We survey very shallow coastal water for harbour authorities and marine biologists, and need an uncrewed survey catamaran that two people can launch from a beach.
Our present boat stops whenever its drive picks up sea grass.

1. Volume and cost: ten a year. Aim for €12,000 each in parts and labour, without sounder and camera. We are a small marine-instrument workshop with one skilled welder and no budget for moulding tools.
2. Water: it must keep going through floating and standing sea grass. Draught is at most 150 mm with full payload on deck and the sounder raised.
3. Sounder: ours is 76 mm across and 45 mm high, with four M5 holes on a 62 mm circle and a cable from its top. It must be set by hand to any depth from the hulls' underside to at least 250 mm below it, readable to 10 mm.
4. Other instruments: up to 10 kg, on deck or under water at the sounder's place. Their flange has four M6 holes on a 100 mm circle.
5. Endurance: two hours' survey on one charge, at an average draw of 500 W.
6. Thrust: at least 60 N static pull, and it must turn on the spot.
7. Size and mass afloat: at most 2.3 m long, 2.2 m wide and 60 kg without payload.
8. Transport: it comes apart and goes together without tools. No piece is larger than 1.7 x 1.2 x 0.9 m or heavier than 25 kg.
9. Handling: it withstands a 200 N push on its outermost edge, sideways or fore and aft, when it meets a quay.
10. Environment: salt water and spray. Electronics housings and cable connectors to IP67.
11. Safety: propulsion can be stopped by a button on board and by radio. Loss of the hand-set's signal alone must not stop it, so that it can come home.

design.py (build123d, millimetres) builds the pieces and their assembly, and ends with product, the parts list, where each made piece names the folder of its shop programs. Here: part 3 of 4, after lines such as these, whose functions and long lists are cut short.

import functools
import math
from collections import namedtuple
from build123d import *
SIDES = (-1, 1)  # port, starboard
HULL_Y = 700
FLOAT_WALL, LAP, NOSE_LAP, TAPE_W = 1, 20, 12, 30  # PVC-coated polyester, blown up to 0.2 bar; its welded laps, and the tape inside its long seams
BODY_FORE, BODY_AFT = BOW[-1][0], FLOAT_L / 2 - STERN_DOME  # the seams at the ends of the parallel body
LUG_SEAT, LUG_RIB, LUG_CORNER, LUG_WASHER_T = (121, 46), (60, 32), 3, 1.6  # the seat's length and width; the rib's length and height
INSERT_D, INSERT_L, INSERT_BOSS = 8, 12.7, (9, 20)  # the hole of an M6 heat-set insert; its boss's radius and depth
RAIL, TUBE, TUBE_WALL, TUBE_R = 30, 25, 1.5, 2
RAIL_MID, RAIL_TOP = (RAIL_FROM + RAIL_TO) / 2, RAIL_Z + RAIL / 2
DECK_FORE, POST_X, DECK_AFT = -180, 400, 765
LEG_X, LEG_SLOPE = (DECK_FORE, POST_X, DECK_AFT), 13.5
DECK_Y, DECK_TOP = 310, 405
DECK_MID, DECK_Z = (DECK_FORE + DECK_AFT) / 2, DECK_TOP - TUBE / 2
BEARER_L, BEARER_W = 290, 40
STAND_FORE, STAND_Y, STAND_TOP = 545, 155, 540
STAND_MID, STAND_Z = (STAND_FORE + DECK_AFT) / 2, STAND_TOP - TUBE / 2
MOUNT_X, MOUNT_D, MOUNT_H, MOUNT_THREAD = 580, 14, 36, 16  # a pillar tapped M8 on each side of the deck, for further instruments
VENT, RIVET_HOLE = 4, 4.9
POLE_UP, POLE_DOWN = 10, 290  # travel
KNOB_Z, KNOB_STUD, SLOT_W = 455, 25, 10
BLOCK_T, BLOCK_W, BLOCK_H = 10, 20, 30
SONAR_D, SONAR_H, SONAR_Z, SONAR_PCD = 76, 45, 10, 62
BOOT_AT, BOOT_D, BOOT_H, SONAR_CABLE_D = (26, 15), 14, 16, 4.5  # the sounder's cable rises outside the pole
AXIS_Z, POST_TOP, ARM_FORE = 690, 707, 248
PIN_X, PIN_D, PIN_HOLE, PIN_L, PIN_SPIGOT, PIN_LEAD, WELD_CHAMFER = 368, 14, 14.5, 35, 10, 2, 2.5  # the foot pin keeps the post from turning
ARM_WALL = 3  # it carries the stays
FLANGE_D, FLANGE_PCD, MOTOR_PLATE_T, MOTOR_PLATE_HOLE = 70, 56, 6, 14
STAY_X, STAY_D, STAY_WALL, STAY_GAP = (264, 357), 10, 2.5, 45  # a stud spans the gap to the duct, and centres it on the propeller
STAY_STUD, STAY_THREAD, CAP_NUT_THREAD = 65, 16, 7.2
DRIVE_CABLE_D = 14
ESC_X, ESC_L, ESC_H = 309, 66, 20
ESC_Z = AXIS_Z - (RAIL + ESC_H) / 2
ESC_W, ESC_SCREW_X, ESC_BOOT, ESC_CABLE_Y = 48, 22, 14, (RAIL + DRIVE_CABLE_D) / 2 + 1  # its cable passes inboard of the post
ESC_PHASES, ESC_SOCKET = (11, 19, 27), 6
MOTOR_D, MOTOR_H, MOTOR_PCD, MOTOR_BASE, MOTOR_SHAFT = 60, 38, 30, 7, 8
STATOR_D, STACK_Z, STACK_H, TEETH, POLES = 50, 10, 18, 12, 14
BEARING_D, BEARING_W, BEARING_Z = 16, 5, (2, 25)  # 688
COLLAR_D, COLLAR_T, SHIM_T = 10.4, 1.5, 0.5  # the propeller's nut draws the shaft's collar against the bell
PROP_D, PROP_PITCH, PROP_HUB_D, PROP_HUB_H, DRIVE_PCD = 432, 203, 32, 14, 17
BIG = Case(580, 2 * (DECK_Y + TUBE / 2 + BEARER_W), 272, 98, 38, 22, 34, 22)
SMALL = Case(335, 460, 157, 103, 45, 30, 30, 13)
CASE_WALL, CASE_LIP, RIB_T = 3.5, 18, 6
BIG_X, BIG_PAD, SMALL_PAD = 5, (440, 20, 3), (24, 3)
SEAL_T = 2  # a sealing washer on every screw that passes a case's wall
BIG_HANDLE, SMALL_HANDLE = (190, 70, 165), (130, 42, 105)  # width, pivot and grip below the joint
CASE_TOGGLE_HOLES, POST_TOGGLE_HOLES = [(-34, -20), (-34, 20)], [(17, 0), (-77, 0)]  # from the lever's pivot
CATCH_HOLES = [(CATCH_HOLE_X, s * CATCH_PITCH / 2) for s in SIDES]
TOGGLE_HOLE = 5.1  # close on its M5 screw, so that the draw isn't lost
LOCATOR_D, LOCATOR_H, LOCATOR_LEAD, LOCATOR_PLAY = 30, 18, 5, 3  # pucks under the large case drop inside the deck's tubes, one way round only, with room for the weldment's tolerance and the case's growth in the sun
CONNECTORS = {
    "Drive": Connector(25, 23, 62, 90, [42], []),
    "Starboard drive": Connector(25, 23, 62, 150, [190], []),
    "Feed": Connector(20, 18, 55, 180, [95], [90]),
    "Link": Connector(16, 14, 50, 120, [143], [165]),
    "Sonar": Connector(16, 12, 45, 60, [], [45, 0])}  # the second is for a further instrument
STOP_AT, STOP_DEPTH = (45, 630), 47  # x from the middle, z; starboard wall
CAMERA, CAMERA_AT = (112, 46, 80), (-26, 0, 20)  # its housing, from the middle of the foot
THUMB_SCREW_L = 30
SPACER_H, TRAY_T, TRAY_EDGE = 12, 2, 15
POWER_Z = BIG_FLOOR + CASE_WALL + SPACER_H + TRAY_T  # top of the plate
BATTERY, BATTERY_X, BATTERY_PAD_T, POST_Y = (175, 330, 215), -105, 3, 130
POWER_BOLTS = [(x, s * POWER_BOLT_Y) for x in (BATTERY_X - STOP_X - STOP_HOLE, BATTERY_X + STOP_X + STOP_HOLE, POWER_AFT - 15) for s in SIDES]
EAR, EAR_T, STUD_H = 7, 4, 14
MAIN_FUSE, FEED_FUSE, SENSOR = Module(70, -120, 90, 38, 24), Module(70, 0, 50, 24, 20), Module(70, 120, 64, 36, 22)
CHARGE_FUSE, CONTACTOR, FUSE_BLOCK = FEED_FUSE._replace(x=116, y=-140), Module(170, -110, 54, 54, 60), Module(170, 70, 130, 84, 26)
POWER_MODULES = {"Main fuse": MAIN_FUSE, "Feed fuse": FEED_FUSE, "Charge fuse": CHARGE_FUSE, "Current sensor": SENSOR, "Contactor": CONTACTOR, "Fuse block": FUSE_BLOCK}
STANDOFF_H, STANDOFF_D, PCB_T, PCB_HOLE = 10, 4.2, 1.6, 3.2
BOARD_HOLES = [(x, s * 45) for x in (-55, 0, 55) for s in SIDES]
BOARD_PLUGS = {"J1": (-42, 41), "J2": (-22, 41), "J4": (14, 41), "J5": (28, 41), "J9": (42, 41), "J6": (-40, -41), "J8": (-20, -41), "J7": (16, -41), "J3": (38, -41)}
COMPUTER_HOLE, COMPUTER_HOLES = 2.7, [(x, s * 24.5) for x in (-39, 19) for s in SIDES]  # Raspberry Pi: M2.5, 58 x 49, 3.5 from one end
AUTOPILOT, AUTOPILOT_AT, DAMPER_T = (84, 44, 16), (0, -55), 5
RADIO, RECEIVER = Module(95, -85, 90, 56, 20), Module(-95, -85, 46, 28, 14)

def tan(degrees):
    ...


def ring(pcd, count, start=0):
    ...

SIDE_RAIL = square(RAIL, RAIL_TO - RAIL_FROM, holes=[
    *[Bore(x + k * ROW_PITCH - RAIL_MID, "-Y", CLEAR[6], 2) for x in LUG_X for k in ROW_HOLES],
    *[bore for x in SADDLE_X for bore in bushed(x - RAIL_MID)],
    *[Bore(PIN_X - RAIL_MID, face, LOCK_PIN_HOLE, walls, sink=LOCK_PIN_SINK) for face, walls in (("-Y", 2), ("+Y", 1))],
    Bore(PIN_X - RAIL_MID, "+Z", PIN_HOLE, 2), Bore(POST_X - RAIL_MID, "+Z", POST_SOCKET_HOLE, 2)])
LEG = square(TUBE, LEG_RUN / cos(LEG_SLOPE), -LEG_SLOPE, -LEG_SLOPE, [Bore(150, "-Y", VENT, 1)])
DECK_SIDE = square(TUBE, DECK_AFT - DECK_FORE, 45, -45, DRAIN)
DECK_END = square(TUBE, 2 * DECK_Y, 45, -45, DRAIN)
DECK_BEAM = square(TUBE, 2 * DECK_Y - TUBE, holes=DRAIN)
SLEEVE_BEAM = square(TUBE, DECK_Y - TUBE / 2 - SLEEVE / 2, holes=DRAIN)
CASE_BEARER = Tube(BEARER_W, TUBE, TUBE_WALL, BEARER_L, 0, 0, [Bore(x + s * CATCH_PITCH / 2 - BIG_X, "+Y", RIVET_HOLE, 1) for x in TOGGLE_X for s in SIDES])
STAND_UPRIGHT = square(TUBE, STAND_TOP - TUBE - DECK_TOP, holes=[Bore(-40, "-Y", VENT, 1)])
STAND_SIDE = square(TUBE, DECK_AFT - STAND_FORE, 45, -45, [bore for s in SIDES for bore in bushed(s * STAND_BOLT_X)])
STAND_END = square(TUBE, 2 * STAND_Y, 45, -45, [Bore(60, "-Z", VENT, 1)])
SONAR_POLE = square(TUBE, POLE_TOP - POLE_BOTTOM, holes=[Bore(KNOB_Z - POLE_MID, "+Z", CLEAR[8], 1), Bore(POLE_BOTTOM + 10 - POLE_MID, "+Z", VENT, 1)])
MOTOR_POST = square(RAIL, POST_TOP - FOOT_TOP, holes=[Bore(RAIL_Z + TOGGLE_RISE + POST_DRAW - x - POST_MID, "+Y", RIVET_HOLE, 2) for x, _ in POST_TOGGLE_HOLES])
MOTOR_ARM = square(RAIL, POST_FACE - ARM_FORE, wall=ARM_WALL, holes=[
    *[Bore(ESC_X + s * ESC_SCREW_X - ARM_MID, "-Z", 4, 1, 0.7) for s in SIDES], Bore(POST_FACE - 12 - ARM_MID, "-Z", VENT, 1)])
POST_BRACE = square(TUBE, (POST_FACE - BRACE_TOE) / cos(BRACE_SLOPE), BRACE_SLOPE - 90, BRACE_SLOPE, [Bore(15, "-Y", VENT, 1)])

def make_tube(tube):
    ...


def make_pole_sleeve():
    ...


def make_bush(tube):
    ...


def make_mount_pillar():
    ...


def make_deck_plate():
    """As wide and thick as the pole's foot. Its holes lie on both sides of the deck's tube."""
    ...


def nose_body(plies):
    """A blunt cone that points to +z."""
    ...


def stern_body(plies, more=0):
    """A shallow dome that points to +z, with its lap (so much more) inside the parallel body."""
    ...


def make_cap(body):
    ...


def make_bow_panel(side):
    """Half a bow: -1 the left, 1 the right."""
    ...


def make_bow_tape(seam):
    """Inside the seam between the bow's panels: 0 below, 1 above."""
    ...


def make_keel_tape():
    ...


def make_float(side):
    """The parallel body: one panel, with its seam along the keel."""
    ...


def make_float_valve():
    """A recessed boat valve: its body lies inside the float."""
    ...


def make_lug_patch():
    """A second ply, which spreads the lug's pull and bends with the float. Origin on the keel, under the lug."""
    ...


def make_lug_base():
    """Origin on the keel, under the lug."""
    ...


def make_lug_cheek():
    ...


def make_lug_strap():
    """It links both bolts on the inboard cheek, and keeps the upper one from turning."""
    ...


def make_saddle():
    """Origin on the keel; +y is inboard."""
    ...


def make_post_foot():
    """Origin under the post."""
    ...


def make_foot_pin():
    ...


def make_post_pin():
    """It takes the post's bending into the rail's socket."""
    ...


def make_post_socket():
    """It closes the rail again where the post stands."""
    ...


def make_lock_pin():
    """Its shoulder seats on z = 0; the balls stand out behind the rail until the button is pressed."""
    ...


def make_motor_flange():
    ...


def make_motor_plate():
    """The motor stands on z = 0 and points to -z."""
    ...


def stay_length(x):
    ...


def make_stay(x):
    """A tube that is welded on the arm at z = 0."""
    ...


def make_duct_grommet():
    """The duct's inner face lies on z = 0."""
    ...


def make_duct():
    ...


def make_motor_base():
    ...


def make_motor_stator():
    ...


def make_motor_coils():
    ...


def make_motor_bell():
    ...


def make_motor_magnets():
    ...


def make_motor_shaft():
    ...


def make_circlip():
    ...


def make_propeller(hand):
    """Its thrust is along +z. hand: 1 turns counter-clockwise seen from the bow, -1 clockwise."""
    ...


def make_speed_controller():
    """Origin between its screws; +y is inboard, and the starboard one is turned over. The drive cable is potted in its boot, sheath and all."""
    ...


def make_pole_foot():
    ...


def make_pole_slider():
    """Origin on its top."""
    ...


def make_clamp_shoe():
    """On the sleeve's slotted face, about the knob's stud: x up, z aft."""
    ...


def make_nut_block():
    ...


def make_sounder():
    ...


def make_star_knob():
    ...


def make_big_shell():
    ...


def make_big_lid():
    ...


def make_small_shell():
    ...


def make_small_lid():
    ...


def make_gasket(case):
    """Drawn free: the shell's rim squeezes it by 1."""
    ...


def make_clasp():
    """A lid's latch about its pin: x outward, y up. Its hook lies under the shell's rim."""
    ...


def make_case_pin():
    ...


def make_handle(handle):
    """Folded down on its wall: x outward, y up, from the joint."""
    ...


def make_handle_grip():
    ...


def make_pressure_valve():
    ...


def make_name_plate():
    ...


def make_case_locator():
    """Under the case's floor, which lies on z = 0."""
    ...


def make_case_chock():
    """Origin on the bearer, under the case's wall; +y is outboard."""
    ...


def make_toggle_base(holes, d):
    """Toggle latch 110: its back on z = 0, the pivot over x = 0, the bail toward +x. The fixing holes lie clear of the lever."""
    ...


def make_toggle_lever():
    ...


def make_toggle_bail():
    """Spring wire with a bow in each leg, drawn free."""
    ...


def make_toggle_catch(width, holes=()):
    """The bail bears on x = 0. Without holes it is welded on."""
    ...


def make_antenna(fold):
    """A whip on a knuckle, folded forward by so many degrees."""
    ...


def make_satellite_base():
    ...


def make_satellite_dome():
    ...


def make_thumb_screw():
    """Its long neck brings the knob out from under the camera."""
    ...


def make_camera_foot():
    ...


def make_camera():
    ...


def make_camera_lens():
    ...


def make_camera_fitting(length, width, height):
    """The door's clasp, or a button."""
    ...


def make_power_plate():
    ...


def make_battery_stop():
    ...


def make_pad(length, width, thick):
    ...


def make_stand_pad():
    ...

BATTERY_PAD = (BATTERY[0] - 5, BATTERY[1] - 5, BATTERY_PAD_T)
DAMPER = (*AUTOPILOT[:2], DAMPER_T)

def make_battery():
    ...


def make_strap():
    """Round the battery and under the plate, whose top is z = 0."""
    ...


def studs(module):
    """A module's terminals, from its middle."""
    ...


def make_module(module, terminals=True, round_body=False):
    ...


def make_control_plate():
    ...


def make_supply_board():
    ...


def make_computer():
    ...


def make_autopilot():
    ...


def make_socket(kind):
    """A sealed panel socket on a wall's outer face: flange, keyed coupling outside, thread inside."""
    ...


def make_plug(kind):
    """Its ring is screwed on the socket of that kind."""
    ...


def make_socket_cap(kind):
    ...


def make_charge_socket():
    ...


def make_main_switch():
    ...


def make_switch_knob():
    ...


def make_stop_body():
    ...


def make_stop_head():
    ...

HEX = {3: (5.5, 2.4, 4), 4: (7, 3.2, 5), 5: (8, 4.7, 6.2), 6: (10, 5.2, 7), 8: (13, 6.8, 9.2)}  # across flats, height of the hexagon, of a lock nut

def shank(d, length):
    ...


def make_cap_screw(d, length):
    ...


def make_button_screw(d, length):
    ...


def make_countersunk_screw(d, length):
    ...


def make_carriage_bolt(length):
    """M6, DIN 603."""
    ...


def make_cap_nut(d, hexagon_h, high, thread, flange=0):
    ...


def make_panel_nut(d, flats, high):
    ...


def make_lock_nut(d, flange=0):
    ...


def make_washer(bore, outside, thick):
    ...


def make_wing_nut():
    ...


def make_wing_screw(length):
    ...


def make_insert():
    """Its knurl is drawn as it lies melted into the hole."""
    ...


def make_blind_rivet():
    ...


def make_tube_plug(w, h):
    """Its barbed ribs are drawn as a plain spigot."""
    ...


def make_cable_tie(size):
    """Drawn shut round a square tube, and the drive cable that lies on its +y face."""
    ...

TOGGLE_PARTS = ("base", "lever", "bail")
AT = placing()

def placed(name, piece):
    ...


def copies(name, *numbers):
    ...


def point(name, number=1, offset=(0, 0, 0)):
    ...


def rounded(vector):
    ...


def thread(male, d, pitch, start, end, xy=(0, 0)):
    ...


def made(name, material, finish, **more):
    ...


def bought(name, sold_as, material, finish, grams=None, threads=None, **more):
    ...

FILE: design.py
def piece_list():
    steel, bright, orange, black = "stainless steel 316", "polished stainless steel", "#f4552b plastic", "black plastic"
    motor = "brushless outrunner motor 5018, 250 KV, 24 V, 800 W, shaft 8, magnets N42SH, coated windings"
    camera = "action camera with its own cell, in a waterproof housing"
    stop = "emergency stop button 22 mm, 40 mm head, twist release, 1 NC, IP67"
    switch = "battery main switch 48 V 100 A, IP67"
    gnss = "GNSS antenna 42 mm, through-hole mount, IP67"
    rows = [made(name, steel, bright) for name in (
        "Deck side", "Deck end", "Deck beam", "Sleeve beam", "Pole sleeve", "Stand upright", "Stand side", "Stand end", "Case bearer", "Leg", "Side rail",
        "Post foot", "Foot pin", "Post pin", "Motor post", "Post brace", "Motor flange", "Rail bush", "Stand bush",
        "Post socket", "Lug strap", "Sonar pole", "Pole foot", "Deck plate")]
    rows += [made(name, "fabric", "white plastic") for name in ("Port float", "Starboard float", "Left bow panel", "Right bow panel", "Nose cap", "Stern cap")]
    rows += [bought(name, f"seam tape {TAPE_W} wide, PVC-coated polyester, cut to length", "fabric", "white plastic") for name in ("Forefoot tape", "Crown tape", "Keel tape")]
    rows += [made(name, "rubber EPDM", "black rubber") for name in ("Case pad", "Battery pad")]
    rows += [made(name, steel, bright, threads=[thread(False, 6, 1, stay_length(x), stay_length(x) - STAY_THREAD)]) for name, x in zip(("Fore stay", "Aft stay"), STAY_X)]
    rows += [
        made("Mount pillar", steel, bright, threads=[thread(False, 8, 1.25, MOUNT_H, MOUNT_H - MOUNT_THREAD)]),
        made("Motor arm", steel, bright, threads=[thread(False, bore.d, bore.pitch, -RAIL / 2, ARM_WALL - RAIL / 2, (bore.x, 0)) for bore in MOTOR_ARM.holes if bore.pitch]),
        made("Lug patch", "fabric", "#dcdee2 plastic"),
        made("Lug base", "PVC", "#dcdee2 plastic"),
        made("Case locator", "acetal (POM)", black, threads=[thread(False, 6, 1, 0, -LOCATOR_H)]),
        made("Case chock", "PA12", black),
        made("Lug cheek", "acetal (POM)", "white plastic"),
        made("Stand pad", "acetal (POM)", "white plastic"),
        made("Saddle", "PA12", "#26272c plastic"),
        made("Duct", "aluminium 5052-H32", "#ffdd00 paint"),
        made("Motor plate", "aluminium 6061-T6", "black anodised aluminium", threads=[thread(False, 4, 0.7, MOTOR_PLATE_T, 0, xy) for xy in ring(FLANGE_PCD, 4, 45)]),
        made("Pole slider", "PA12", black),
        made("Clamp shoe", "PA12", black),
        made("Nut block", "phosphor bronze", "bronze", threads=[thread(False, 8, 1.25, BLOCK_T, 0)]),
        made("Power plate", "aluminium 5052-H32", "aluminium"),
        made("Control plate", "aluminium 5052-H32", "aluminium"),
        made("Battery stop", "aluminium 6063-T6", "aluminium"),
        made("Autopilot damper", "foam", "dark grey foam"),
        made("Camera foot", "PA12", black),
        made("Supply board", "FR4", "green"),
        bought("Rail plug", "tube end plug 30 x 30 x 1.5", "polyethylene", black, 4),
        bought("Post plug", "tube end plug 30 x 30 x 1.5", "polyethylene", black, 4),
        bought("Bearer plug", "tube end plug 40 x 25 x 1.5", "polyethylene", black, 4),
        bought("Float valve", "recessed boat valve for inflation, with relief at 0.25 bar, flat cap, bonded flange", "PVC", black, 35),
        bought("Saddle insert", "heat-set insert M6 x 12.7, knurl 8.7, for a hole of 8", "brass", "brass", 3, [thread(False, 6, 1, 0, -INSERT_L)]),
        bought("Saddle screw", "wing screw M6 x 40, DIN 316, A4", steel, bright, 17, [thread(True, 6, 1, 0, -40)]),
        bought("Lug bolt", "carriage bolt M6 x 60, DIN 603, A4", steel, bright, 14, [thread(True, 6, 1, -60, -42)]),
        bought("Lock pin", "ball-lock pin 6 x 30, round handle, with lanyard, stainless, 16 kN double shear", steel, bright, 15),
        bought("Duct grommet", "rubber grommet for a 10 mm hole, 10 x 6, 2 mm panel", "rubber EPDM", "black rubber", 0.6, flexible=True),
        bought("Stay nut", "flange lock nut M6, DIN 6926, A4", steel, bright, 4, [thread(False, 6, 1, 0, HEX[6][2])]),
        bought("Stay cap nut", "flanged cap nut M6, A4", steel, bright, 6, [thread(False, 6, 1, 0, CAP_NUT_THREAD)]),
        bought("Motor base", motor, "aluminium 7075", "black anodised", 48, [thread(False, 4, 0.7, 0, MOTOR_BASE, xy) for xy in ring(MOTOR_PCD, 4, 45)]),
        bought("Motor stator", motor, "silicon steel", "blackened steel", 135),
        bought("Motor coils", motor, "copper", "copper", 63),
        bought("Motor bell", motor, "steel and aluminium", "black anodised", 118),
        bought("Motor magnets", motor, "neodymium", "nickel", 31),
        bought("Motor shaft", motor, "stainless steel 420", bright, 26, [thread(True, 8, 1.25, MOTOR_H + PROP_HUB_H + 14, MOTOR_H + PROP_HUB_H - 2)]),
        bought("Bearing outer ring", motor, "stainless steel 420", bright, 3),
        bought("Bearing inner ring", motor, "stainless steel 420", bright, 1.4),
        bought("Motor shim", motor, "brass", "brass", 0.15),
        bought("Motor circlip", motor, "stainless spring steel 301", bright, 0.2),
        bought("Port propeller", "carbon propeller 17 x 8, three blades, counter-clockwise", "carbon composite", "#202124 plastic", 85),
        bought("Starboard propeller", "carbon propeller 17 x 8, three blades, clockwise", "carbon composite", "#202124 plastic", 85),
        bought("Propeller washer", "large washer M8, ISO 7093, A4", steel, bright),
        bought("Knob washer", "large washer M8, ISO 7093, A4", steel, bright),
        bought("Lug washer", "large washer M6, ISO 7093, A4", steel, bright),
        bought("Speed controller", "brushless speed controller 24 V 60 A, reversing, no braking above 30 V, potted with its cable, sealed phase sockets, IP67", "aluminium", "black anodised", 130),
        *[bought(name, "releasable UV-proof cable tie, 4.8 wide, 220 N", "PA6", black, 1.2) for name in ("Post tie", "Leg tie")],
        *[bought(f"{use} toggle {part}", f"toggle latch 110, {base} base, sprung wire bail, safety catch, with its {catch} catch plate, stainless, 1600 N", material, bright, grams, **more)
          for use, base, catch in (("Case", "winged", "drilled"), ("Post", "narrow", "weld-on"))
          for part, material, grams, more in (("base", steel, 34, {}), ("lever", steel, 42, {}), ("bail", "stainless spring steel 301", 5.5, {"flexible": True}), ("catch", steel, 15, {}))],
        *[bought(name, "blind rivet 4.8 x 8, dome, stainless, grip 2 to 4", steel, bright, 1.6, set=True) for name in ("Catch rivet", "Toggle rivet")],
        bought("Lug wing nut", "self-locking wing nut M6 with nylon ring, A4", steel, bright, 8, [thread(False, 6, 1, 0, 10)]),
        bought("Sounder", "single-beam echo sounder 235 kHz, 12 V 2 W, IP68", "polyurethane", black, 320, [thread(False, 5, 0.8, SONAR_H, SONAR_H - 10, xy) for xy in ring(SONAR_PCD, 4)]),
        bought("Clamp knob", f"star knob 40 to DIN 6336, with stainless stud M8 x {KNOB_STUD}", "PA6 and stainless steel", black, 30, [thread(True, 8, 1.25, 0, -KNOB_STUD)]),
        *[bought(name, f"sealing washer {size}, A4 with bonded EPDM face", steel, bright, 2)
          for name, size in (("Plate seal", "6 x 16"), ("Stand seal", "6 x 16"), ("Locator seal", "6 x 16"), ("Toggle seal", "5 x 16"), ("Camera foot seal", "4 x 12"), ("Antenna seal", "8 x 18"))],
        bought("Plate spacer", "nylon spacer sleeve 6.4 x 18 x 12", "PA6", "white plastic", 3),
        bought("Battery", "LiFePO4 battery 25.6 V 50 Ah 100 A, with protection board and thermistor", "ABS", "#30343a plastic", 9800),
        bought("Battery strap", "cam buckle strap 25 x 1200", "fabric", "black fabric", 60),
        bought("Main fuse", "MEGA fuse 100 A 32 V in its holder", "PA6-GF30", black, 75),
        bought("Feed fuse", "blade fuse 5 A 32 V in a holder with studs", "PA6-GF30", black, 30),
        bought("Charge fuse", "blade fuse 20 A 32 V in a holder with studs", "PA6-GF30", black, 30),
        bought("Current sensor", "Hall current sensor 100 A, 5 V", "PA6-GF30", "blue plastic", 55),
        bought("Contactor", "sealed DC contactor 100 A, coil 24 V 6 W", "PA6-GF30", "light grey plastic", 190),
        bought("Fuse block", "fuse block with return bar, two fuses 50 A 32 V", "PA6-GF30", black, 210),
        bought("Main switch", switch, "PA6-GF30", "#85868f plastic", 130, [thread(True, 25, 1.5, 0, -20)]),
        bought("Main switch knob", switch, "PA6-GF30", black, 10),
        bought("Charge socket", "charging socket with cap, 2 pins, 30 V 20 A, IP68", "PA6", black, 30, [thread(True, 16, 1.5, 0, -15)]),
        bought("Socket cap", "screw cap M12 x 1 with gasket, IP68", "PA6", black, 3, [thread(False, CONNECTORS["Sonar"].coupling, 1, 5, 14)]),
        bought("Feed panel nut", "panel nut M20 x 1.5", "PA6", black, 2, [thread(False, 20, 1.5, 0, 5)]),
        bought("Large panel nut", "panel nut M25 x 1.5", "PA6", black, 3, [thread(False, 25, 1.5, 0, 5)]),
        bought("Small panel nut", "panel nut M16 x 1.5", "PA6", black, 1.5, [thread(False, 16, 1.5, 0, 4)]),
        bought("Camera", camera, "PC", "#e6e4f0 plastic", 250),
        bought("Camera screw", f"action camera thumb screw M5 x {THUMB_SCREW_L}, stainless", "PA6 and stainless steel", black, 9, [thread(True, 5, 0.8, 0, -THUMB_SCREW_L)]),
        bought("Camera lens", camera, "glass", black, 20),
        bought("Camera clasp", camera, "PA6", black, 14),
        bought("Camera button", camera, "PA6", black, 3),
        bought("Standoff", "STANDOFF M3x10", "steel", "zinc steel"),
        bought("Computer standoff", "STANDOFF M2.5x10", "steel", "zinc steel"),
        bought("Computer", "single-board computer 85 x 56, 5 V 8 W, with heat sink", "FR4", "green", 55),
        bought("Autopilot", "autopilot with inertial sensors, compass and GNSS receiver, 5 V 2.5 W", "aluminium", "black anodised", 60),
        bought("Radio", "5 GHz data radio, 12 V 6 W", "aluminium", "aluminium", 120),
        bought("Receiver", "2.4 GHz control receiver with switched output, 5 V 0.5 W", "ABS", black, 18),
        bought("Stop button", stop, "PA6", "yellow plastic", 45, [thread(True, 22, 1.5, 0, -13)]),
        bought("Stop button head", stop, "PA6", "red plastic", 12),
        bought("Stop button nut", "fixing ring M22 x 1.5", "PA6", black, 3, [thread(False, 22, 1.5, 0, 6)]),
        bought("Radio antenna", "whip antenna 5 GHz 9 dBi, bulkhead mount, IP67", "ABS", black, 40, [thread(True, 8, 0.75, 0, -CASE_WALL - 9)]),
        bought("Receiver antenna", "whip antenna 2.4 GHz 9 dBi, bulkhead mount, IP67", "ABS", black, 40, [thread(True, 8, 0.75, 0, -CASE_WALL - 9)]),
        bought("Satellite antenna", gnss, "zinc", black, 50, [thread(True, 8, 0.75, 0, -CASE_WALL - 9)]),
        bought("Satellite dome", gnss, "ASA", "white plastic", 15),
        bought("Antenna nut", "panel nut M8 x 0.75", "brass, nickel plated", "nickel", 1.5, [thread(False, 8, 0.75, 0, 3)]),
    ]
    for name, contacts, finish, grams in (
            ("Drive", "2 power and 2 signal contacts, code A, 50 A", black, 30), ("Starboard drive", "2 power and 2 signal contacts, code B, 50 A", black, 30),
            ("Feed", "2 contacts, 60 V 10 A", black, 18), ("Link", "8 contacts, 60 V 5 A", "#1c2448 plastic", 12), ("Sonar", "4 contacts, 60 V 4 A", black, 10)):
        kind = CONNECTORS[name]
        rows += [bought(f"{name} socket", f"panel socket, {contacts}, IP68", "PA6", black, grams, [thread(True, kind.panel, 1.5, 0, -15), thread(True, kind.coupling, 1, 14, 5)]),
                 bought(f"{name} plug", f"keyed cable plug, {contacts}, IP68", "PA6", finish, 1.5 * grams, [thread(False, kind.coupling, 1, 5, 14)])]
    for size, case in (("Large", "hard case 670 x 800 x 370, polypropylene, IP67"), ("Small", "hard case 420 x 485 x 260, polypropylene, IP67")):
        rows += [bought(f"{size} case {part}", case, "PP", orange) for part in ("shell", "lid", "latch", "handle")]
        rows += [bought(f"{size} case gasket", case, "rubber EPDM", "black rubber"), bought(f"{size} case valve", case, "PP", black), bought(f"{size} case pin", case, steel, bright)]
        rows += [bought("Large case grip", case, "TPE", "dark grey rubber") if size == "Large" else bought("Small case name plate", case, "PP", "#c9c2d4 plastic")]
    for sold_as, names in {  # a screw with neither lock nut nor spring washer goes in with medium thread lock, as do the stays' studs and cap nuts
            "ISO7380 M6x55": ["Cheek bolt"], "ISO7380 M6x35": ["Plate bolt"], "ISO7380 M6x20": ["Locator screw"], "ISO7380 M5x12": ["Toggle screw"], "ISO7380 M4x20": ["Camera foot screw"],
            f"ROD M6x{STAY_STUD}": ["Stay stud"], "ISO10642 M4x12": ["Motor screw"], "DIN137 M6": ["Saddle washer"],
            "ISO4762 M6x60": ["Stand bolt"], "ISO4762 M5x12": ["Sounder screw"], "ISO4762 M2.5x8": ["Computer screw"],
            "ISO4762 M4x25": ["Controller screw"], "ISO4762 M4x12": ["Module screw"], "ISO4762 M4x8": ["Flange screw"], "ISO4762 M3x8": ["Board screw"],
            "ISO7040 M8": ["Propeller nut"], "ISO7040 M6": ["Cheek nut", "Plate nut", "Stand nut"], "DIN1587 M5": ["Toggle nut"], "ISO4032 M5": ["Camera nut"],
            "ISO10511 M4": ["Module nut", "Camera foot nut"]}.items():
        rows += [bought(name, sold_as, steel, bright) for name in names]
    return {name: entry for row in rows for name, entry in row.items()}


# ---------------------------------------------------------------- joins
def pairs(how, name, other, owners):
    """Joins each copy of name to the copy of other that owners gives for it; several, if that is a tuple."""
    return [[copy, f"{other}-{n}", how] for copy, owner in zip(copies(name), owners) for n in (owner if isinstance(owner, tuple) else (owner,))]


def join_list():
    each, twice, both = (1, 2), (1, 1, 2, 2), [(1, 2)] * 2
    welds = [  # TIG
        ("Deck end", "Deck side", both), ("Deck beam", "Deck side", both), ("Sleeve beam", "Deck side", each), ("Sleeve beam", "Pole sleeve", (1, 1)),
        ("Stand end", "Stand side", both), ("Stand end", "Pole sleeve", (1,)), ("Stand upright", "Stand side", (1, 2, 1, 2)), ("Stand upright", "Sleeve beam", each),
        ("Deck end", "Stand upright", ((), (3, 4))), ("Case bearer", "Deck side", each), ("Mount pillar", "Deck side", each), ("Deck plate", "Deck side", (1,)), ("Deck plate", "Sleeve beam", (1,)),
        ("Leg", "Deck side", (1, 1, 1, 2, 2, 2)), ("Leg", "Side rail", (1, 1, 1, 2, 2, 2)),
        ("Foot pin", "Post foot", each), ("Post pin", "Post foot", each), ("Motor post", "Post foot", each), ("Post brace", "Post foot", each), ("Post brace", "Motor post", each),
        ("Post socket", "Side rail", each), ("Post toggle catch", "Side rail", each), ("Fore stay", "Motor arm", 4 * [1] + 4 * [2]), ("Aft stay", "Motor arm", 4 * [1] + 4 * [2]),
        ("Motor arm", "Motor post", each), ("Motor flange", "Motor arm", each), ("Pole foot", "Sonar pole", (1,))]
    for panel in ("Left bow panel", "Right bow panel"):  # the floats, by hot air
        welds += [(name, panel, each) for name in ("Nose cap", "Forefoot tape", "Crown tape")]
    for name in ("Left bow panel", "Right bow panel", "Keel tape", "Stern cap"):
        welds += [(name, "Port float", (1,)), (name, "Starboard float", ((), 1))]
    welds += [("Lug patch", "Port float", (1, 1)), ("Lug patch", "Starboard float", ((), (), 1, 1))]
    glued = [("Case pad", "Deck side", each), ("Case pad", "Deck end", ((), (), 1)), ("Case pad", "Deck beam", ((), (), (), 2)),
             ("Nut block", "Sonar pole", (1,)), ("Pole slider", "Sonar pole", (1,)), ("Battery pad", "Power plate", (1,)),
             ("Autopilot damper", "Control plate", (1,)), ("Autopilot", "Autopilot damper", (1,))]
    glued += [("Float valve", "Port float", (1, 1)), ("Float valve", "Starboard float", ((), (), 1, 1)), ("Lug base", "Lug patch", range(1, 5))]  # PVC to PVC, with solvent cement
    glued += [("Case chock", "Case bearer", twice)]  # with epoxy on a roughened face, pushed up against the case as it stands on its pads
    pressed = [("Rail plug", "Side rail", (1, 2, 1, 2)), ("Bearer plug", "Case bearer", twice), ("Post plug", "Motor post", each), ("Camera nut", "Camera foot", (1,)),
               ("Standoff", "Control plate", [1] * len(BOARD_HOLES)), ("Computer standoff", "Control plate", [1] * len(COMPUTER_HOLES)),  # self-clinching
               ("Saddle insert", "Saddle", range(1, 5))]  # knurled, and melted in with a hot tip
    snapped = [("Duct grommet", "Duct", 8 * [1] + 8 * [2]), ("Lock pin", "Side rail", each)]
    tied = [("Post tie", "Motor post", twice), ("Leg tie", "Leg", (2, 2, 5, 5)),
            ("Battery strap", "Battery", (1, 1)), ("Battery strap", "Power plate", (1, 1))]
    return [join for how, rows in (("weld", welds), ("glue", glued), ("press", pressed), ("snap", snapped), ("tie", tied)) for row in rows for join in pairs(how, *row)]


# ---------------------------------------------------------------- order of assembly
def put(name, travel, way=(0, 0, 1), only=(), world=False, **more):
    """One step for each direction that the copies come from; way is in each copy's own coordinates unless world is set."""
    steps = {}
    for n in only or range(1, len(AT[name]) + 1):
        steps.setdefault(tuple(way if world else rounded(point(name, n, way) - point(name, n))), []).append(f"{name}-{n}")
    return [{"put": names, "from": list(direction), "travel": travel, **more} for direction, names in steps.items()]


def lower(name, travel, only=(), **more):
    return put(name, travel, only=only, world=True, **more)


def steer(name, only, *moves):
    """One step for each copy, by several moves in its own coordinates, from its place outward."""
    return [{"put": [f"{name}-{n}"], "path": [rounded(point(name, n, move) - point(name, n)) for move in moves]} for n in only]


def unit(names, way, travel, **more):
    return [{"put": names, "from": list(way), "travel": travel, **more}]


def wound(name, only=()):
    return [{"put": copies(name, *only), "in_place": "tied"}]


def group(name, steps, way, travel, **more):
    return [{"group": name, "steps": steps}, *unit([f"@{name}"], way, travel, **more)]


def share(name, k):
    """The numbers of the copies on hull k: 1 port, 2 starboard."""
    count = len(AT[name]) // 2
    return range((k - 1) * count + 1, k * count + 1)


def frame_steps():
    outward = (0, -1, 0)
    return [*lower("Deck side", 30, [1]), *put("Deck end", 40, outward), *put("Deck side", 40, outward, [2]), *lower("Deck beam", 40), *lower("Sleeve beam", 40),
            *lower("Pole sleeve", 300), *lower("Stand upright", 140), *lower("Stand end", 40), *put("Stand side", 40, outward), *put("Case bearer", 50, (0, 1, 0)),
            *put("Leg", 60, (1, 0, 0)), *put("Side rail", 40, outward, [1]), *put("Side rail", 40, (0, 1, 0), [2]), *put("Mount pillar", 30), *put("Deck plate", 30), *put("Post socket", 40), *put("Post toggle catch", 30),
            *put("Rail plug", 20), *put("Bearer plug", 20), *lower("Case pad", 20), *put("Case toggle catch", 30), *put("Catch rivet", 30),
            *put("Rail bush", 40), *put("Stand bush", 40),
            *[step for k in (1, 2, 3, 4) for step in group(f"saddle {k}", [*put("Saddle", 10, only=[k]), *put("Saddle insert", 20, only=[k])], (0, 0, -1), 60)],
            *put("Saddle washer", 10), *put("Saddle screw", 50)]


def float_steps(k, name):
    def on(piece, travel, way=(0, 0, 1)):
        return put(piece, travel, way, share(piece, k))
    left, astern = (0, -1, 0), (1, 0, 0)
    steps = [*on("Right bow panel", 10), *on("Forefoot tape", 30, left), *on("Crown tape", 30, left), *on("Left bow panel", 30, left), *on("Nose cap", 30),
             *put(name, 30, astern), *on("Keel tape", BODY_AFT - BODY_FORE, astern), *on("Lug patch", 40), *on("Stern cap", 30), *on("Float valve", 40),
             *on("Lug base", 40), *on("Lug cheek", 30), *on("Lug strap", 20), *on("Cheek bolt", 60), *on("Cheek nut", 20)]
    return [*group(name.lower(), steps, (0, 0, -1), 220), *on("Lug bolt", 70), *on("Lug washer", 20), *on("Lug wing nut", 20)]

def drive_steps(k, propeller):
    def on(piece, travel, way=(0, 0, 1), **more):
        return put(piece, travel, way, share(piece, k), **more)
    bow = (-1, 0, 0)
    motor = [copy for name in MOTOR_STILL + MOTOR_TURNING for copy in copies(name, *share(name, k))]
    steps = [*on("Post foot", 10), *on("Foot pin", 20, (0, 0, -1)), *on("Post pin", 20, (0, 0, -1)),
             *on("Motor post", 30, (1, 0, 0)), *on("Post brace", 40, (0, 1, 0)), *on("Motor arm", 30, bow), *on("Fore stay", 20), *on("Aft stay", 20), *on("Motor flange", 20), *on("Post plug", 20),
             *group(f"motor {k}", [*on("Motor plate", 10), *unit(motor, bow, 20), *on("Motor screw", 20)], bow, 20), *on("Flange screw", 180),
             *on("Speed controller", 250, (0, 1, 0)), *on("Controller screw", 30), *put(propeller, 40), *on("Propeller washer", 20), *on("Propeller nut", 20),
             *group(f"duct {k}", [*on("Duct", 10), *on("Duct grommet", 10)], bow, 260),
             *steer("Stay nut", share("Stay nut", k), (0, 0, 20), (0, 30, 0), (170, 0, 0)), *steer("Stay stud", share("Stay stud", k), (0, 0, STAY_STUD - 3), (0, 60, 0)), *on("Stay cap nut", 10)]
    return [*group(f"drive {k}", steps, (0, 0, 1), 50), *on("Lock pin", 45), *toggle_steps("Post", k), *on("Toggle rivet", 30)]


def toggle_steps(use, n):
    """The bail is laid over the catch's hook."""
    base = f"{use} toggle base"
    moves = [rounded(point(base, n, move) - point(base, n)) for move in ((5, 0, 0), (0, 0, 40))]
    return [{"put": [f"{use} toggle {part}-{n}" for part in TOGGLE_PARTS], "path": moves}]


def case_parts(size, *parts):
    return [copy for part in parts for copy in copies(f"{size} case {part}")]


def lid_steps(size, fittings):
    """A case comes whole, and is drilled from a template; its lid is unpinned, fitted out on the bench and pinned back."""
    steps = [*unit(case_parts(size, "lid", "gasket"), (0, 0, 1), 10), *fittings]
    return [*group(f"{size.lower()} lid", steps, (0, 0, 1), 100), *put(f"{size} case latch", 40, (1, 0, 0)), *put(f"{size} case pin", 70)]


def large_case_steps():
    first, fitted = range(1, 2 * len(POWER_MODULES) + 1), range(1, len(POWER_BOLTS) + 1)
    plate = [*put("Power plate", 10), *[step for name in (*POWER_MODULES, "Battery pad") for step in put(name, 20)],
             *put("Module screw", 70, only=first), *put("Module nut", 15, only=first)]
    shell = [*unit(case_parts("Large", "shell", "handle", "grip", "valve"), (0, 0, 1), 10), *unit(["Main switch-1", "Main switch knob-1"], (1, 0, 0), 70),
             *[step for name in ("Charge", "Drive", "Starboard drive", "Feed", "Link") for step in put(f"{name} socket", 30, only=[1])],
             *put("Large panel nut", 60), *put("Feed panel nut", 30, only=[1]), *put("Small panel nut", 30, only=(1, 2)),
             *put("Locator seal", 300), *put("Locator screw", 300), *put("Case locator", 30, (0, 0, -1)),
             *put("Plate spacer", 300, only=fitted), *group("power plate", plate, (0, 0, 1), 300), *put("Battery stop", 300), *put("Plate seal", 10), *put("Plate bolt", 40),
             *put("Plate nut", 300), *put("Battery", 300), *wound("Battery strap")]
    camera = [*group("camera foot", [*put("Camera foot", 10), *put("Camera nut", 15)], (0, 0, 1), 20), *put("Camera foot seal", 20), *put("Camera foot screw", 30), *put("Camera foot nut", 20),
              *unit(["Camera-1", "Camera lens-1", "Camera clasp-1", *copies("Camera button")], (0, 0, 1), 30), *put("Camera screw", 40)]
    chocks = [step for only, along in (((1, 4), -40), ((2, 3), 40)) for step in steer("Case chock", only, (along, 0, 0), (0, 12, 0), (0, 30, 6))]  # from the bearer's middle, behind the catch
    return [*group("large case", shell, (0, 0, 1), 400), *chocks, *[step for n in (1, 2, 3, 4) for step in toggle_steps("Case", n)],
            *put("Toggle seal", 20), *put("Toggle screw", 30), *put("Toggle nut", 20), *lid_steps("Large", camera)]


def small_case_steps():
    last = range(2 * len(POWER_MODULES) + 1, len(AT["Module screw"]) + 1)
    plate = [*put("Control plate", 10), *put("Standoff", 20, (0, 0, -1)), *put("Computer standoff", 20, (0, 0, -1)),
             *put("Supply board", 20), *put("Computer", 20), *put("Board screw", 20), *put("Computer screw", 20), *put("Autopilot damper", 10),
             *put("Autopilot", 10), *put("Radio", 10), *put("Receiver", 10), *put("Module screw", 30, only=last), *put("Module nut", 15, only=last)]
    shell = [*unit(case_parts("Small", "shell", "handle", "valve", "name plate"), (0, 0, 1), 10),
             *put("Feed socket", 30, only=[2]), *put("Link socket", 30, only=[2]), *put("Sonar socket", 30), *put("Feed panel nut", 30, only=[2]), *put("Small panel nut", 30, only=(3, 4, 5))]
    antennas = [*put("Antenna seal", 10), *put("Radio antenna", 20), *put("Receiver antenna", 20), *unit(["Satellite antenna-1", "Satellite dome-1"], (0, 0, 1), 20), *put("Antenna nut", 120)]
    return [*put("Stand pad", 10), *put("Stand seal", 10), *group("small case", shell, (0, 0, 1), 300), *put("Plate spacer", 200, only=range(len(POWER_BOLTS) + 1, len(AT["Plate spacer"]) + 1)),
            *group("control plate", plate, (0, 0, 1), 200), *put("Stand bolt", 200), *put("Stand nut", 15),
            *unit(["Stop button-1", "Stop button head-1"], (0, 1, 0), 60), *put("Stop button nut", 50), *lid_steps("Small", antennas)]


def order_list():
    pole = [*put("Sonar pole", 10), *put("Pole foot", 10, (0, 0, -1)), *put("Nut block", 70, (1, 0, 0)), *put("Pole slider", 90), *put("Sounder", 30, (0, 0, -1)), *put("Sounder screw", 20)]
    return [*frame_steps(), *group("pole", pole, (0, 0, -1), 400), *put("Clamp shoe", 20), *put("Knob washer", 20), *put("Clamp knob", 30),
            *float_steps(1, "Port float"), *float_steps(2, "Starboard float"), *small_case_steps(), *large_case_steps(),
            *drive_steps(1, "Port propeller"), *drive_steps(2, "Starboard propeller"),
            *[step for name in CONNECTORS for step in put(f"{name} plug", 20)], *put("Socket cap", 20), *wound("Post tie"), *wound("Leg tie")]


MOTOR_STILL = ["Motor base", "Motor stator", "Motor coils", "Bearing outer ring"]
MOTOR_TURNING = ["Motor bell", "Motor magnets", "Motor shaft", "Bearing inner ring", "Motor shim", "Motor circlip"]


def rotor(k, propeller):
    return [f"{propeller}-1", *[copy for name in (*MOTOR_TURNING, "Propeller washer", "Propeller nut") for copy in copies(name, *share(name, k))]]


# ---------------------------------------------------------------- cables
def cable(d, colour, *corners, moving=0):
    """Straight runs between corners, bent at three diameters or more. The first so many corners ride on the pole."""
    corners = [Vector(c) for c in corners]
    ways = [(b - a).normalized() for a, b in zip(corners, corners[1:])]
    spots = [(0, corners[0], ways[0])]
    for k, (before, after) in enumerate(zip(ways, ways[1:]), 1):
        reach = 3.2 * d * tan(before.get_angle(after) / 2)
        spots += [(k, corners[k] - before * reach, before), (k, corners[k] + after * reach, after)]
    spots.append((len(ways), corners[-1], ways[-1]))
    return {"d": d, "finish": f"{colour} rubber", "through": [["pole" if k < moving else "frame", rounded(at), rounded(way)] for k, at, way in spots]}


def arch(d, colour, start, end, z):
    """Up from one terminal to the height z, across, and down on another."""
    return cable(d, colour, start, (start.X, start.Y, z), (end.X, end.Y, z), end)


def to_wall(d, colour, start, end, z, run=(-45, 0, 0)):
    """Up from a terminal to the height z, across, and level into a fitting in a wall."""
    turn = end + run
    return cable(d, colour, start, (start.X, start.Y, z), (turn.X, turn.Y, z), turn, end)


def power_cables():
    def stud(module, k):
        x, y = studs(module)[k]
        return Vector(module.x + x, module.y + y, POWER_Z + module.height + STUD_H)

    def pin(name, x=0, y=0):
        return point(name, 1, (x, y, -15))
    port, starboard = "Drive socket", "Starboard drive socket"
    plus, minus = (point("Battery", 1, (0, s * POST_Y, BATTERY[2] + STUD_H)) for s in SIDES)
    switch_in, switch_out = (point("Main switch", 1, (0, s * 7, -40 - STUD_H)) for s in SIDES)
    coil, signal = Vector(CONTACTOR.x + 18, CONTACTOR.y, POWER_Z + CONTACTOR.height), Vector(SENSOR.x + 12, SENSOR.y, POWER_Z + SENSOR.height)
    fuse = stud(MAIN_FUSE, 0)
    return [
        arch(8, "red", plus, stud(MAIN_FUSE, 1), 700), arch(8, "black", minus, stud(SENSOR, 1), 700),
        to_wall(8, "red", fuse, switch_in, 530, (-110, 0, 0)), to_wall(8, "red", stud(CONTACTOR, 0), switch_out, 560),
        arch(8, "red", stud(CONTACTOR, 1), stud(FUSE_BLOCK, 0), 545), arch(8, "black", stud(SENSOR, 0), stud(FUSE_BLOCK, 1), 510),
        arch(3.5, "red", stud(CONTACTOR, 0), stud(FEED_FUSE, 0), 525),
        arch(4, "red", fuse, stud(CHARGE_FUSE, 1), 490), to_wall(4, "red", stud(CHARGE_FUSE, 0), pin("Charge socket", 0, 3), 600),
        to_wall(4, "black", stud(SENSOR, 0), pin("Charge socket", 0, -3), 615, (-25, 0, 0)),
        *[to_wall(5, colour, stud(FUSE_BLOCK, k), pin(socket, x, 3), 515, (-30, 0, 0))
          for k, colour, socket, x in ((2, "red", port, 4), (3, "black", port, -4), (4, "red", starboard, 4), (5, "black", starboard, -4))],
        to_wall(3.5, "red", stud(FEED_FUSE, 1), pin("Feed socket", 3), 560, (-20, 0, 0)), to_wall(3.5, "black", stud(FUSE_BLOCK, 1), pin("Feed socket", -3), 540, (-20, 0, 0)),
        to_wall(4, "grey", coil, pin("Link socket", 3, 3), 575, (-20, 0, 0)), to_wall(3, "grey", signal, pin("Link socket", -3, 3), 555, (-20, 0, 0)),
        *[cable(2.5, "white", pin("Link socket", x, -4), pin("Link socket", x, -4) - (40, 0, 0), pin(socket, 0, -7) - (40, 0, 0), pin(socket, 0, -7)) for socket, x in ((port, 3), (starboard, -3))]]


def plug_end(name, number=1):
    return point(f"{name} plug", number, (0, 0, CONNECTORS[name].length))


def drive_cables(k, name):
    """One sheath from the plug to the controller: along the middle leg, up the post's aft face and forward past its inboard side."""
    s, d = SIDES[k - 1], DRIVE_CABLE_D
    y, plug, boot = s * HULL_Y, plug_end(name), point("Speed controller", k, (ESC_L / 2 + ESC_BOOT, ESC_CABLE_Y, 0))
    leg_x, post_x, deck = POST_X + (TUBE + d + 1) / 2, POST_X + (RAIL + d + 1) / 2, DECK_Y + TUBE / 2

    def on_leg(out):
        return (leg_x, s * out, DECK_Z - (out - deck) * tan(LEG_SLOPE))
    cables = [cable(d, "black", plug, (leg_x, plug.Y, plug.Z), (leg_x, s * 275, DECK_TOP + 18), (leg_x, s * (deck + 8), DECK_TOP + 10), on_leg(deck + 52), on_leg(HULL_Y - 130),
                    (post_x, y, RAIL_TOP + 25), (post_x, y, ESC_Z - 117), (post_x, boot.Y, ESC_Z - 57), (post_x, boot.Y, ESC_Z), boot)]
    for phase, end in zip(ESC_PHASES, (5 * s, 0, -5 * s)):  # under the flange to the motor's lead exit
        start, lead = point("Speed controller", k, (-ESC_L / 2 - ESC_SOCKET, phase, 0)), point("Motor base", k, (0, -STATOR_D / 2 - 5, 4)) + (0, end, 0)
        cables.append(cable(3, "black", start, start - (10, 0, 0), (ARM_FORE + 6, lead.Y, lead.Z - 18), lead - (0, 0, 18), lead))
    handle, tie = point("Lock pin", k, (0, 0, 8)) - (0, 0, 9), point("Leg tie", 2 * k, (0, -TUBE / 2 - 1.2, 0))
    return [*cables, cable(1.5, "grey", handle, handle - (0, 0, 30), (PIN_X, tie.Y, handle.Z - 15), (PIN_X, tie.Y, tie.Z), tie)]  # the lock pin's lanyard


def link_cables():
    cables = []
    for name in ("Feed", "Link"):
        start, end = plug_end(name, 1), plug_end(name, 2)
        middle = (start.X + end.X) / 2
        cables.append(cable(7, "black", start, (middle, start.Y, start.Z), (middle, end.Y, end.Z), end))
    plug, boot, top, loop = plug_end("Sonar"), point("Sounder", 1, (*BOOT_AT, SONAR_H + BOOT_H)), KNOB_Z + 30, 315  # the loop is the slack for the pole's travel
    return [*cables, cable(SONAR_CABLE_D, "black", boot, (boot.X, boot.Y, top), (boot.X, plug.Y, top), (boot.X, plug.Y, loop), (plug.X - 17, plug.Y, loop), plug - (17, 0, 0), plug, moving=3)]


def control_cables():
    def plug(ref):
        return point("Supply board", 1, (*BOARD_PLUGS[ref], PCB_T))

    def to_socket(d, colour, start, name, n, dy, z):
        end = point(f"{name} socket", n, (0, 0, -15)) + (0, dy, 0)
        return to_wall(d, colour, start, end, z, (22, 0, 0))

    def pilot(column, row):
        return point("Autopilot", 1, (18 * column - 27, 13 * row, AUTOPILOT[2] - 1))

    def top(name, module, x, y):
        return point(name, 1, (x, y, module.height))

    def header(x):
        return point("Computer", 1, (x - 10, 24, PCB_T + 8))

    def lead(name):
        return point(name, 1, (0, 0, -CASE_WALL - 9))

    def riser(start, end):  # coaxial, with a loop that lets the lid open
        hinge = STAND_MID - SMALL.length / 2 + 25
        return cable(3, "black", start, (start.X, start.Y, 665), (hinge, start.Y * 1.2, 665), (hinge, end.Y, 745), (end.X, end.Y, 745), end)
    return [
        to_socket(4, "red", plug("J1"), "Feed", 2, 0, 628), arch(3, "red", plug("J2"), header(-20), 615), arch(3, "red", plug("J3"), pilot(1, 1), 625),
        arch(3, "red", plug("J4"), top("Radio", RADIO, -15, 30), 635), to_socket(3, "red", plug("J5"), "Sonar", 1, -3, 620), to_socket(3, "red", plug("J9"), "Sonar", 2, -3, 626),
        to_wall(4, "yellow", plug("J6"), point("Stop button", 1, (0, 0, -STOP_DEPTH)), 665, (0, -30, 0)), arch(3, "grey", plug("J7"), top("Receiver", RECEIVER, 6, 12), 605),
        to_socket(4, "grey", plug("J8"), "Link", 2, -3, 642), to_socket(4, "grey", pilot(2, 1), "Link", 2, 3, 650), arch(3, "grey", pilot(0, -1), top("Receiver", RECEIVER, 6, -12), 610),
        arch(3, "grey", pilot(3, 1), header(0), 620), to_socket(3, "grey", header(20), "Sonar", 1, 3, 635), to_socket(3, "grey", header(10), "Sonar", 2, 3, 657),
        arch(5, "blue", point("Computer", 1, (34, -10, PCB_T + 14)), top("Radio", RADIO, 15, 30), 625),
        riser(top("Radio", RADIO, 0, -30), lead("Radio antenna")), riser(top("Receiver", RECEIVER, -6, 0), lead("Receiver antenna")), riser(pilot(3, -1), lead("Satellite antenna"))]


if __name__ == "__main__":
    assembly = Compound(children=[
        *placed("Deck side", make_tube(DECK_SIDE)),  # Deck side
        *placed("Deck end", make_tube(DECK_END)),  # Deck end
        *placed("Deck beam", make_tube(DECK_BEAM)),  # Deck beam
        *placed("Sleeve beam", make_tube(SLEEVE_BEAM)),  # Sleeve beam
        *placed("Pole sleeve", make_pole_sleeve()),  # Pole sleeve
        *placed("Stand upright", make_tube(STAND_UPRIGHT)),  # Stand upright
        *placed("Stand side", make_tube(STAND_SIDE)),  # Stand side
        *placed("Stand end", make_tube(STAND_END)),  # Stand end
        *placed("Case bearer", make_tube(CASE_BEARER)),  # Case bearer
        *placed("Leg", make_tube(LEG)),  # Leg
        *placed("Side rail", make_tube(SIDE_RAIL)),  # Side rail
        *placed("Rail plug", make_tube_plug(RAIL, RAIL)),  # Rail plug
        *placed("Bearer plug", make_tube_plug(BEARER_W, TUBE)),  # Bearer plug
        *placed("Case pad", make_pad(*BIG_PAD)),  # Case pad
        *placed("Mount pillar", make_mount_pillar()),  # Mount pillar
        *placed("Deck plate", make_deck_plate()),  # Deck plate
        *placed("Rail bush", make_bush(RAIL)),  # Rail bush
        *placed("Stand bush", make_bush(TUBE)),  # Stand bush
        *placed("Port float", make_float(-1)),  # Port float
        *placed("Starboard float", make_float(1)),  # Starboard float
        *placed("Left bow panel", make_bow_panel(-1)),  # Left bow panel
        *placed("Right bow panel", make_bow_panel(1)),  # Right bow panel
        *placed("Nose cap", make_cap(nose_body)),  # Nose cap
        *placed("Stern cap", make_cap(stern_body)),  # Stern cap
        *placed("Forefoot tape", make_bow_tape(0)),  # Forefoot tape
        *placed("Crown tape", make_bow_tape(1)),  # Crown tape
        *placed("Keel tape", make_keel_tape()),  # Keel tape
        *placed("Float valve", make_float_valve()),  # Float valve
        *placed("Lug patch", make_lug_patch()),  # Lug patch
        *placed("Lug base", make_lug_base()),  # Lug base
        *placed("Lug cheek", make_lug_cheek()),  # Lug cheek
        *placed("Lug strap", make_lug_strap()),  # Lug strap
        *placed("Cheek bolt", make_button_screw(6, 55)),  # Cheek bolt
        *placed("Cheek nut", make_lock_nut(6)),  # Cheek nut
        *placed("Lug washer", make_washer(6.4, 18, LUG_WASHER_T)),  # Lug washer
        *placed("Lug bolt", make_carriage_bolt(60)),  # Lug bolt
        *placed("Lug wing nut", make_wing_nut()),  # Lug wing nut
        *placed("Saddle", make_saddle()),  # Saddle
        *placed("Saddle insert", make_insert()),  # Saddle insert
        *placed("Saddle washer", make_washer(6.4, 12, 0.5)),  # Saddle washer
        *placed("Saddle screw", make_wing_screw(40)),  # Saddle screw
        *placed("Post foot", make_post_foot()),  # Post foot
        *placed("Foot pin", make_foot_pin()),  # Foot pin
        *placed("Post pin", make_post_pin()),  # Post pin
        *placed("Motor post", make_tube(MOTOR_POST)),  # Motor post
        *placed("Post brace", make_tube(POST_BRACE)),  # Post brace
        *placed("Motor arm", make_tube(MOTOR_ARM)),  # Motor arm
        *placed("Motor flange", make_motor_flange()),  # Motor flange
        *placed("Post plug", make_tube_plug(RAIL, RAIL)),  # Post plug
        *placed("Post socket", make_post_socket()),  # Post socket
        *placed("Lock pin", make_lock_pin()),  # Lock pin
        *placed("Fore stay", make_stay(STAY_X[0])),  # Fore stay
        *placed("Aft stay", make_stay(STAY_X[1])),  # Aft stay
        *placed("Duct grommet", make_duct_grommet()),  # Duct grommet
        *placed("Stay stud", shank(6, STAY_STUD)),  # Stay stud
        *placed("Stay nut", make_lock_nut(6, flange=14.2)),  # Stay nut
        *placed("Stay cap nut", make_cap_nut(6, 5, 12, CAP_NUT_THREAD, flange=14.2)),  # Stay cap nut
        *placed("Duct", make_duct()),  # Duct
        *placed("Motor plate", make_motor_plate()),  # Motor plate
        *placed("Motor screw", make_countersunk_screw(4, 12)),  # Motor screw
        *placed("Flange screw", make_cap_screw(4, 8)),  # Flange screw
        *placed("Motor base", make_motor_base()),  # Motor base
        *placed("Motor stator", make_motor_stator()),  # Motor stator
        *placed("Motor coils", make_motor_coils()),  # Motor coils
        *placed("Motor bell", make_motor_bell()),  # Motor bell
        *placed("Motor magnets", make_motor_magnets()),  # Motor magnets
        *placed("Motor shaft", make_motor_shaft()),  # Motor shaft
        *placed("Bearing outer ring", make_washer(10.7, BEARING_D, BEARING_W)),  # Bearing outer ring
        *placed("Bearing inner ring", make_washer(MOTOR_SHAFT, 10.6, BEARING_W)),  # Bearing inner ring
        *placed("Motor shim", make_washer(MOTOR_SHAFT, COLLAR_D, SHIM_T)),  # Motor shim
        *placed("Motor circlip", make_circlip()),  # Motor circlip
        *placed("Port propeller", make_propeller(1)),  # Port propeller
        *placed("Starboard propeller", make_propeller(-1)),  # Starboard propeller
        *placed("Propeller washer", make_washer(8.4, 24, 2)),  # Propeller washer
        *placed("Propeller nut", make_lock_nut(8)),  # Propeller nut
        *placed("Speed controller", make_speed_controller()),  # Speed controller
        *placed("Controller screw", make_cap_screw(4, 25)),  # Controller screw
        *placed("Post tie", make_cable_tie(RAIL)),  # Post tie
        *placed("Leg tie", make_cable_tie(TUBE)),  # Leg tie
        *placed("Case toggle base", make_toggle_base(CASE_TOGGLE_HOLES, TOGGLE_HOLE)),  # Case toggle base
        *placed("Case toggle lever", make_toggle_lever()),  # Case toggle lever
        *placed("Case toggle bail", make_toggle_bail()),  # Case toggle bail
        *placed("Case toggle catch", make_toggle_catch(36, CATCH_HOLES)),  # Case toggle catch
        *placed("Post toggle base", make_toggle_base(POST_TOGGLE_HOLES, RIVET_HOLE)),  # Post toggle base
        *placed("Post toggle lever", make_toggle_lever()),  # Post toggle lever
        *placed("Post toggle bail", make_toggle_bail()),  # Post toggle bail
        *placed("Post toggle catch", make_toggle_catch(24)),  # Post toggle catch
        *placed("Catch rivet", make_blind_rivet()),  # Catch rivet
        *placed("Toggle rivet", make_blind_rivet()),  # Toggle rivet
        *placed("Toggle screw", make_button_screw(5, 12)),  # Toggle screw
        *placed("Toggle seal", make_washer(5, 16, SEAL_T)),  # Toggle seal
        *placed("Toggle nut", make_cap_nut(5, 4, 10, 6)),  # Toggle nut
        *placed("Sonar pole", make_tube(SONAR_POLE)),  # Sonar pole
        *placed("Pole foot", make_pole_foot()),  # Pole foot
        *placed("Sounder", make_sounder()),  # Sounder
        *placed("Sounder screw", make_cap_screw(5, 12)),  # Sounder screw
        *placed("Nut block", make_nut_block()),  # Nut block
        *placed("Pole slider", make_pole_slider()),  # Pole slider
        *placed("Clamp shoe", make_clamp_shoe()),  # Clamp shoe
        *placed("Knob washer", make_washer(8.4, 24, 2)),  # Knob washer
        *placed("Clamp knob", make_star_knob()),  # Clamp knob
        *placed("Large case shell", make_big_shell()),  # Large case shell
        *placed("Large case lid", make_big_lid()),  # Large case lid
        *placed("Large case gasket", make_gasket(BIG)),  # Large case gasket
        *placed("Large case latch", make_clasp()),  # Large case latch
        *placed("Large case pin", make_case_pin()),  # Large case pin
        *placed("Large case handle", make_handle(BIG_HANDLE)),  # Large case handle
        *placed("Large case grip", make_handle_grip()),  # Large case grip
        *placed("Large case valve", make_pressure_valve()),  # Large case valve
        *placed("Case chock", make_case_chock()),  # Case chock
        *placed("Case locator", make_case_locator()),  # Case locator
        *placed("Locator seal", make_washer(6, 16, SEAL_T)),  # Locator seal
        *placed("Locator screw", make_button_screw(6, 20)),  # Locator screw
        *placed("Plate seal", make_washer(6, 16, SEAL_T)),  # Plate seal
        *placed("Plate bolt", make_button_screw(6, 35)),  # Plate bolt
        *placed("Plate spacer", make_washer(6.4, 18, SPACER_H)),  # Plate spacer
        *placed("Power plate", make_power_plate()),  # Power plate
        *placed("Battery stop", make_battery_stop()),  # Battery stop
        *placed("Plate nut", make_lock_nut(6)),  # Plate nut
        *placed("Battery pad", make_pad(*BATTERY_PAD)),  # Battery pad
        *placed("Battery", make_battery()),  # Battery
        *placed("Battery strap", make_strap()),  # Battery strap
        *placed("Main fuse", make_module(MAIN_FUSE)),  # Main fuse
        *placed("Feed fuse", make_module(FEED_FUSE)),  # Feed fuse
        *placed("Charge fuse", make_module(CHARGE_FUSE)),  # Charge fuse
        *placed("Current sensor", make_module(SENSOR)),  # Current sensor
        *placed("Contactor", make_module(CONTACTOR, round_body=True)),  # Contactor
        *placed("Fuse block", make_module(FUSE_BLOCK)),  # Fuse block
        *placed("Module screw", make_cap_screw(4, 12)),  # Module screw
        *placed("Module nut", make_lock_nut(4)),  # Module nut
        *placed("Main switch", make_main_switch()),  # Main switch
        *placed("Main switch knob", make_switch_knob()),  # Main switch knob
        *placed("Charge socket", make_charge_socket()),  # Charge socket
        *placed("Drive socket", make_socket(CONNECTORS["Drive"])),  # Drive socket
        *placed("Drive plug", make_plug(CONNECTORS["Drive"])),  # Drive plug
        *placed("Starboard drive socket", make_socket(CONNECTORS["Starboard drive"])),  # Starboard drive socket
        *placed("Starboard drive plug", make_plug(CONNECTORS["Starboard drive"])),  # Starboard drive plug
        *placed("Feed socket", make_socket(CONNECTORS["Feed"])),  # Feed socket
        *placed("Feed plug", make_plug(CONNECTORS["Feed"])),  # Feed plug
        *placed("Link socket", make_socket(CONNECTORS["Link"])),  # Link socket
        *placed("Link plug", make_plug(CONNECTORS["Link"])),  # Link plug
        *placed("Sonar socket", make_socket(CONNECTORS["Sonar"])),  # Sonar socket
        *placed("Sonar plug", make_plug(CONNECTORS["Sonar"])),  # Sonar plug
        *placed("Socket cap", make_socket_cap(CONNECTORS["Sonar"])),  # Socket cap
        *placed("Large panel nut", make_panel_nut(25, 30, 5)),  # Large panel nut
        *placed("Feed panel nut", make_panel_nut(20, 24, 5)),  # Feed panel nut
        *placed("Small panel nut", make_panel_nut(16, 20, 4)),  # Small panel nut
        *placed("Camera foot", make_camera_foot()),  # Camera foot
        *placed("Camera foot screw", make_button_screw(4, 20)),  # Camera foot screw
        *placed("Camera foot seal", make_washer(4, 12, SEAL_T)),  # Camera foot seal
        *placed("Camera foot nut", make_lock_nut(4)),  # Camera foot nut
        *placed("Camera", make_camera()),  # Camera
        *placed("Camera lens", make_camera_lens()),  # Camera lens
        *placed("Camera clasp", make_camera_fitting(CAMERA[2], CAMERA[1] - 8, 8)),  # Camera clasp
        *placed("Camera button", make_camera_fitting(26, 24, 6)),  # Camera button
        *placed("Camera screw", make_thumb_screw()),  # Camera screw
        *placed("Camera nut", make_panel_nut(5, *HEX[5][:2])),  # Camera nut
        *placed("Stand pad", make_stand_pad()),  # Stand pad
        *placed("Stand seal", make_washer(6, 16, SEAL_T)),  # Stand seal
        *placed("Small case shell", make_small_shell()),  # Small case shell
        *placed("Small case lid", make_small_lid()),  # Small case lid
        *placed("Small case gasket", make_gasket(SMALL)),  # Small case gasket
        *placed("Small case latch", make_clasp()),  # Small case latch
        *placed("Small case pin", make_case_pin()),  # Small case pin
        *placed("Small case handle", make_handle(SMALL_HANDLE)),  # Small case handle
        *placed("Small case valve", make_pressure_valve()),  # Small case valve
        *placed("Small case name plate", make_name_plate()),  # Small case name plate
        *placed("Control plate", make_control_plate()),  # Control plate
        *placed("Stand bolt", make_cap_screw(6, 60)),  # Stand bolt
        *placed("Stand nut", make_lock_nut(6)),  # Stand nut
        *placed("Standoff", make_washer(3, STANDOFF_D, STANDOFF_H)),  # Standoff
        *placed("Computer standoff", make_washer(2.5, STANDOFF_D, STANDOFF_H)),  # Computer standoff
        *placed("Supply board", make_supply_board()),  # Supply board
        *placed("Computer", make_computer()),  # Computer
        *placed("Board screw", make_cap_screw(3, 8)),  # Board screw
        *placed("Computer screw", make_cap_screw(2.5, 8)),  # Computer screw
        *placed("Autopilot damper", make_pad(*DAMPER)),  # Autopilot damper
        *placed("Autopilot", make_autopilot()),  # Autopilot
        *placed("Radio", make_module(RADIO, terminals=False)),  # Radio
        *placed("Receiver", make_module(RECEIVER, terminals=False)),  # Receiver
        *placed("Stop button", make_stop_body()),  # Stop button
        *placed("Stop button head", make_stop_head()),  # Stop button head
        *placed("Stop button nut", make_panel_nut(22, 27, 6)),  # Stop button nut
        *placed("Antenna seal", make_washer(8, 18, SEAL_T)),  # Antenna seal
        *placed("Radio antenna", make_antenna(0)),  # Radio antenna
        *placed("Receiver antenna", make_antenna(90)),  # Receiver antenna
        *placed("Satellite antenna", make_satellite_base()),  # Satellite antenna
        *placed("Satellite dome", make_satellite_dome()),  # Satellite dome
        *placed("Antenna nut", make_panel_nut(8, 11, 3)),  # Antenna nut
    ])

    product = {
        "name": "DEVSS air-propelled survey catamaran",
        "yearly": 10,
        "pieces": piece_list(),
        "bodies": {
            "frame": [],
            "port rotor": rotor(1, "Port propeller"),
            "starboard rotor": rotor(2, "Starboard propeller"),
            "pole": [copy for name in ("Sonar pole", "Pole foot", "Sounder", "Sounder screw", "Nut block", "Pole slider", "Clamp shoe", "Knob washer", "Clamp knob") for copy in copies(name)]},
        "joins": join_list(),
        "joints": [
            {"name": "port propeller", "type": "hinge", "on": "frame", "moves": "port rotor", "at": rounded(point("Motor base", 1, (0, 0, MOTOR_H / 2))), "axis": [-1, 0, 0]},
            {"name": "starboard propeller", "type": "hinge", "on": "frame", "moves": "starboard rotor", "at": rounded(point("Motor base", 2, (0, 0, MOTOR_H / 2))), "axis": [1, 0, 0]},
            {"name": "sonar pole", "type": "slide", "on": "frame", "moves": "pole", "at": [STAND_FORE, 0, DECK_Z], "axis": [0, 0, -1], "range": [-POLE_UP, POLE_DOWN],
             "holds_by": ["Clamp shoe-1", "Pole sleeve-1"]}],
        "stops": [{"joint": "sonar pole", "at": -POLE_UP, "between": ["Pole slider-1", "Stand end-1"]}, {"joint": "sonar pole", "at": POLE_DOWN, "between": ["Clamp knob-1", "Pole sleeve-1"]}],
        # 250 rpm a volt is 0.038 N m an ampere: 1.1 N m at 30 A, 1.8 N m at 48 A; the controllers limit the speed to 5,000 rpm
        "drives": [{"joint": f"{side} propeller", "by": [f"Motor base-{k}", f"Motor bell-{k}"], "rated": 1.1, "peak": 1.8, "speed": 30000} for k, side in ((1, "port"), (2, "starboard"))],
        "tools": [{"on": "Pole foot-1", "at": rounded(point("Pole foot")), "payload_kg": 10}],  # the whole payload may hang on the pole's flange: its clamp holds 500 N at 2 N m on the knob
        "balances": True,  # it floats level, about 105 deep, on 133 litres
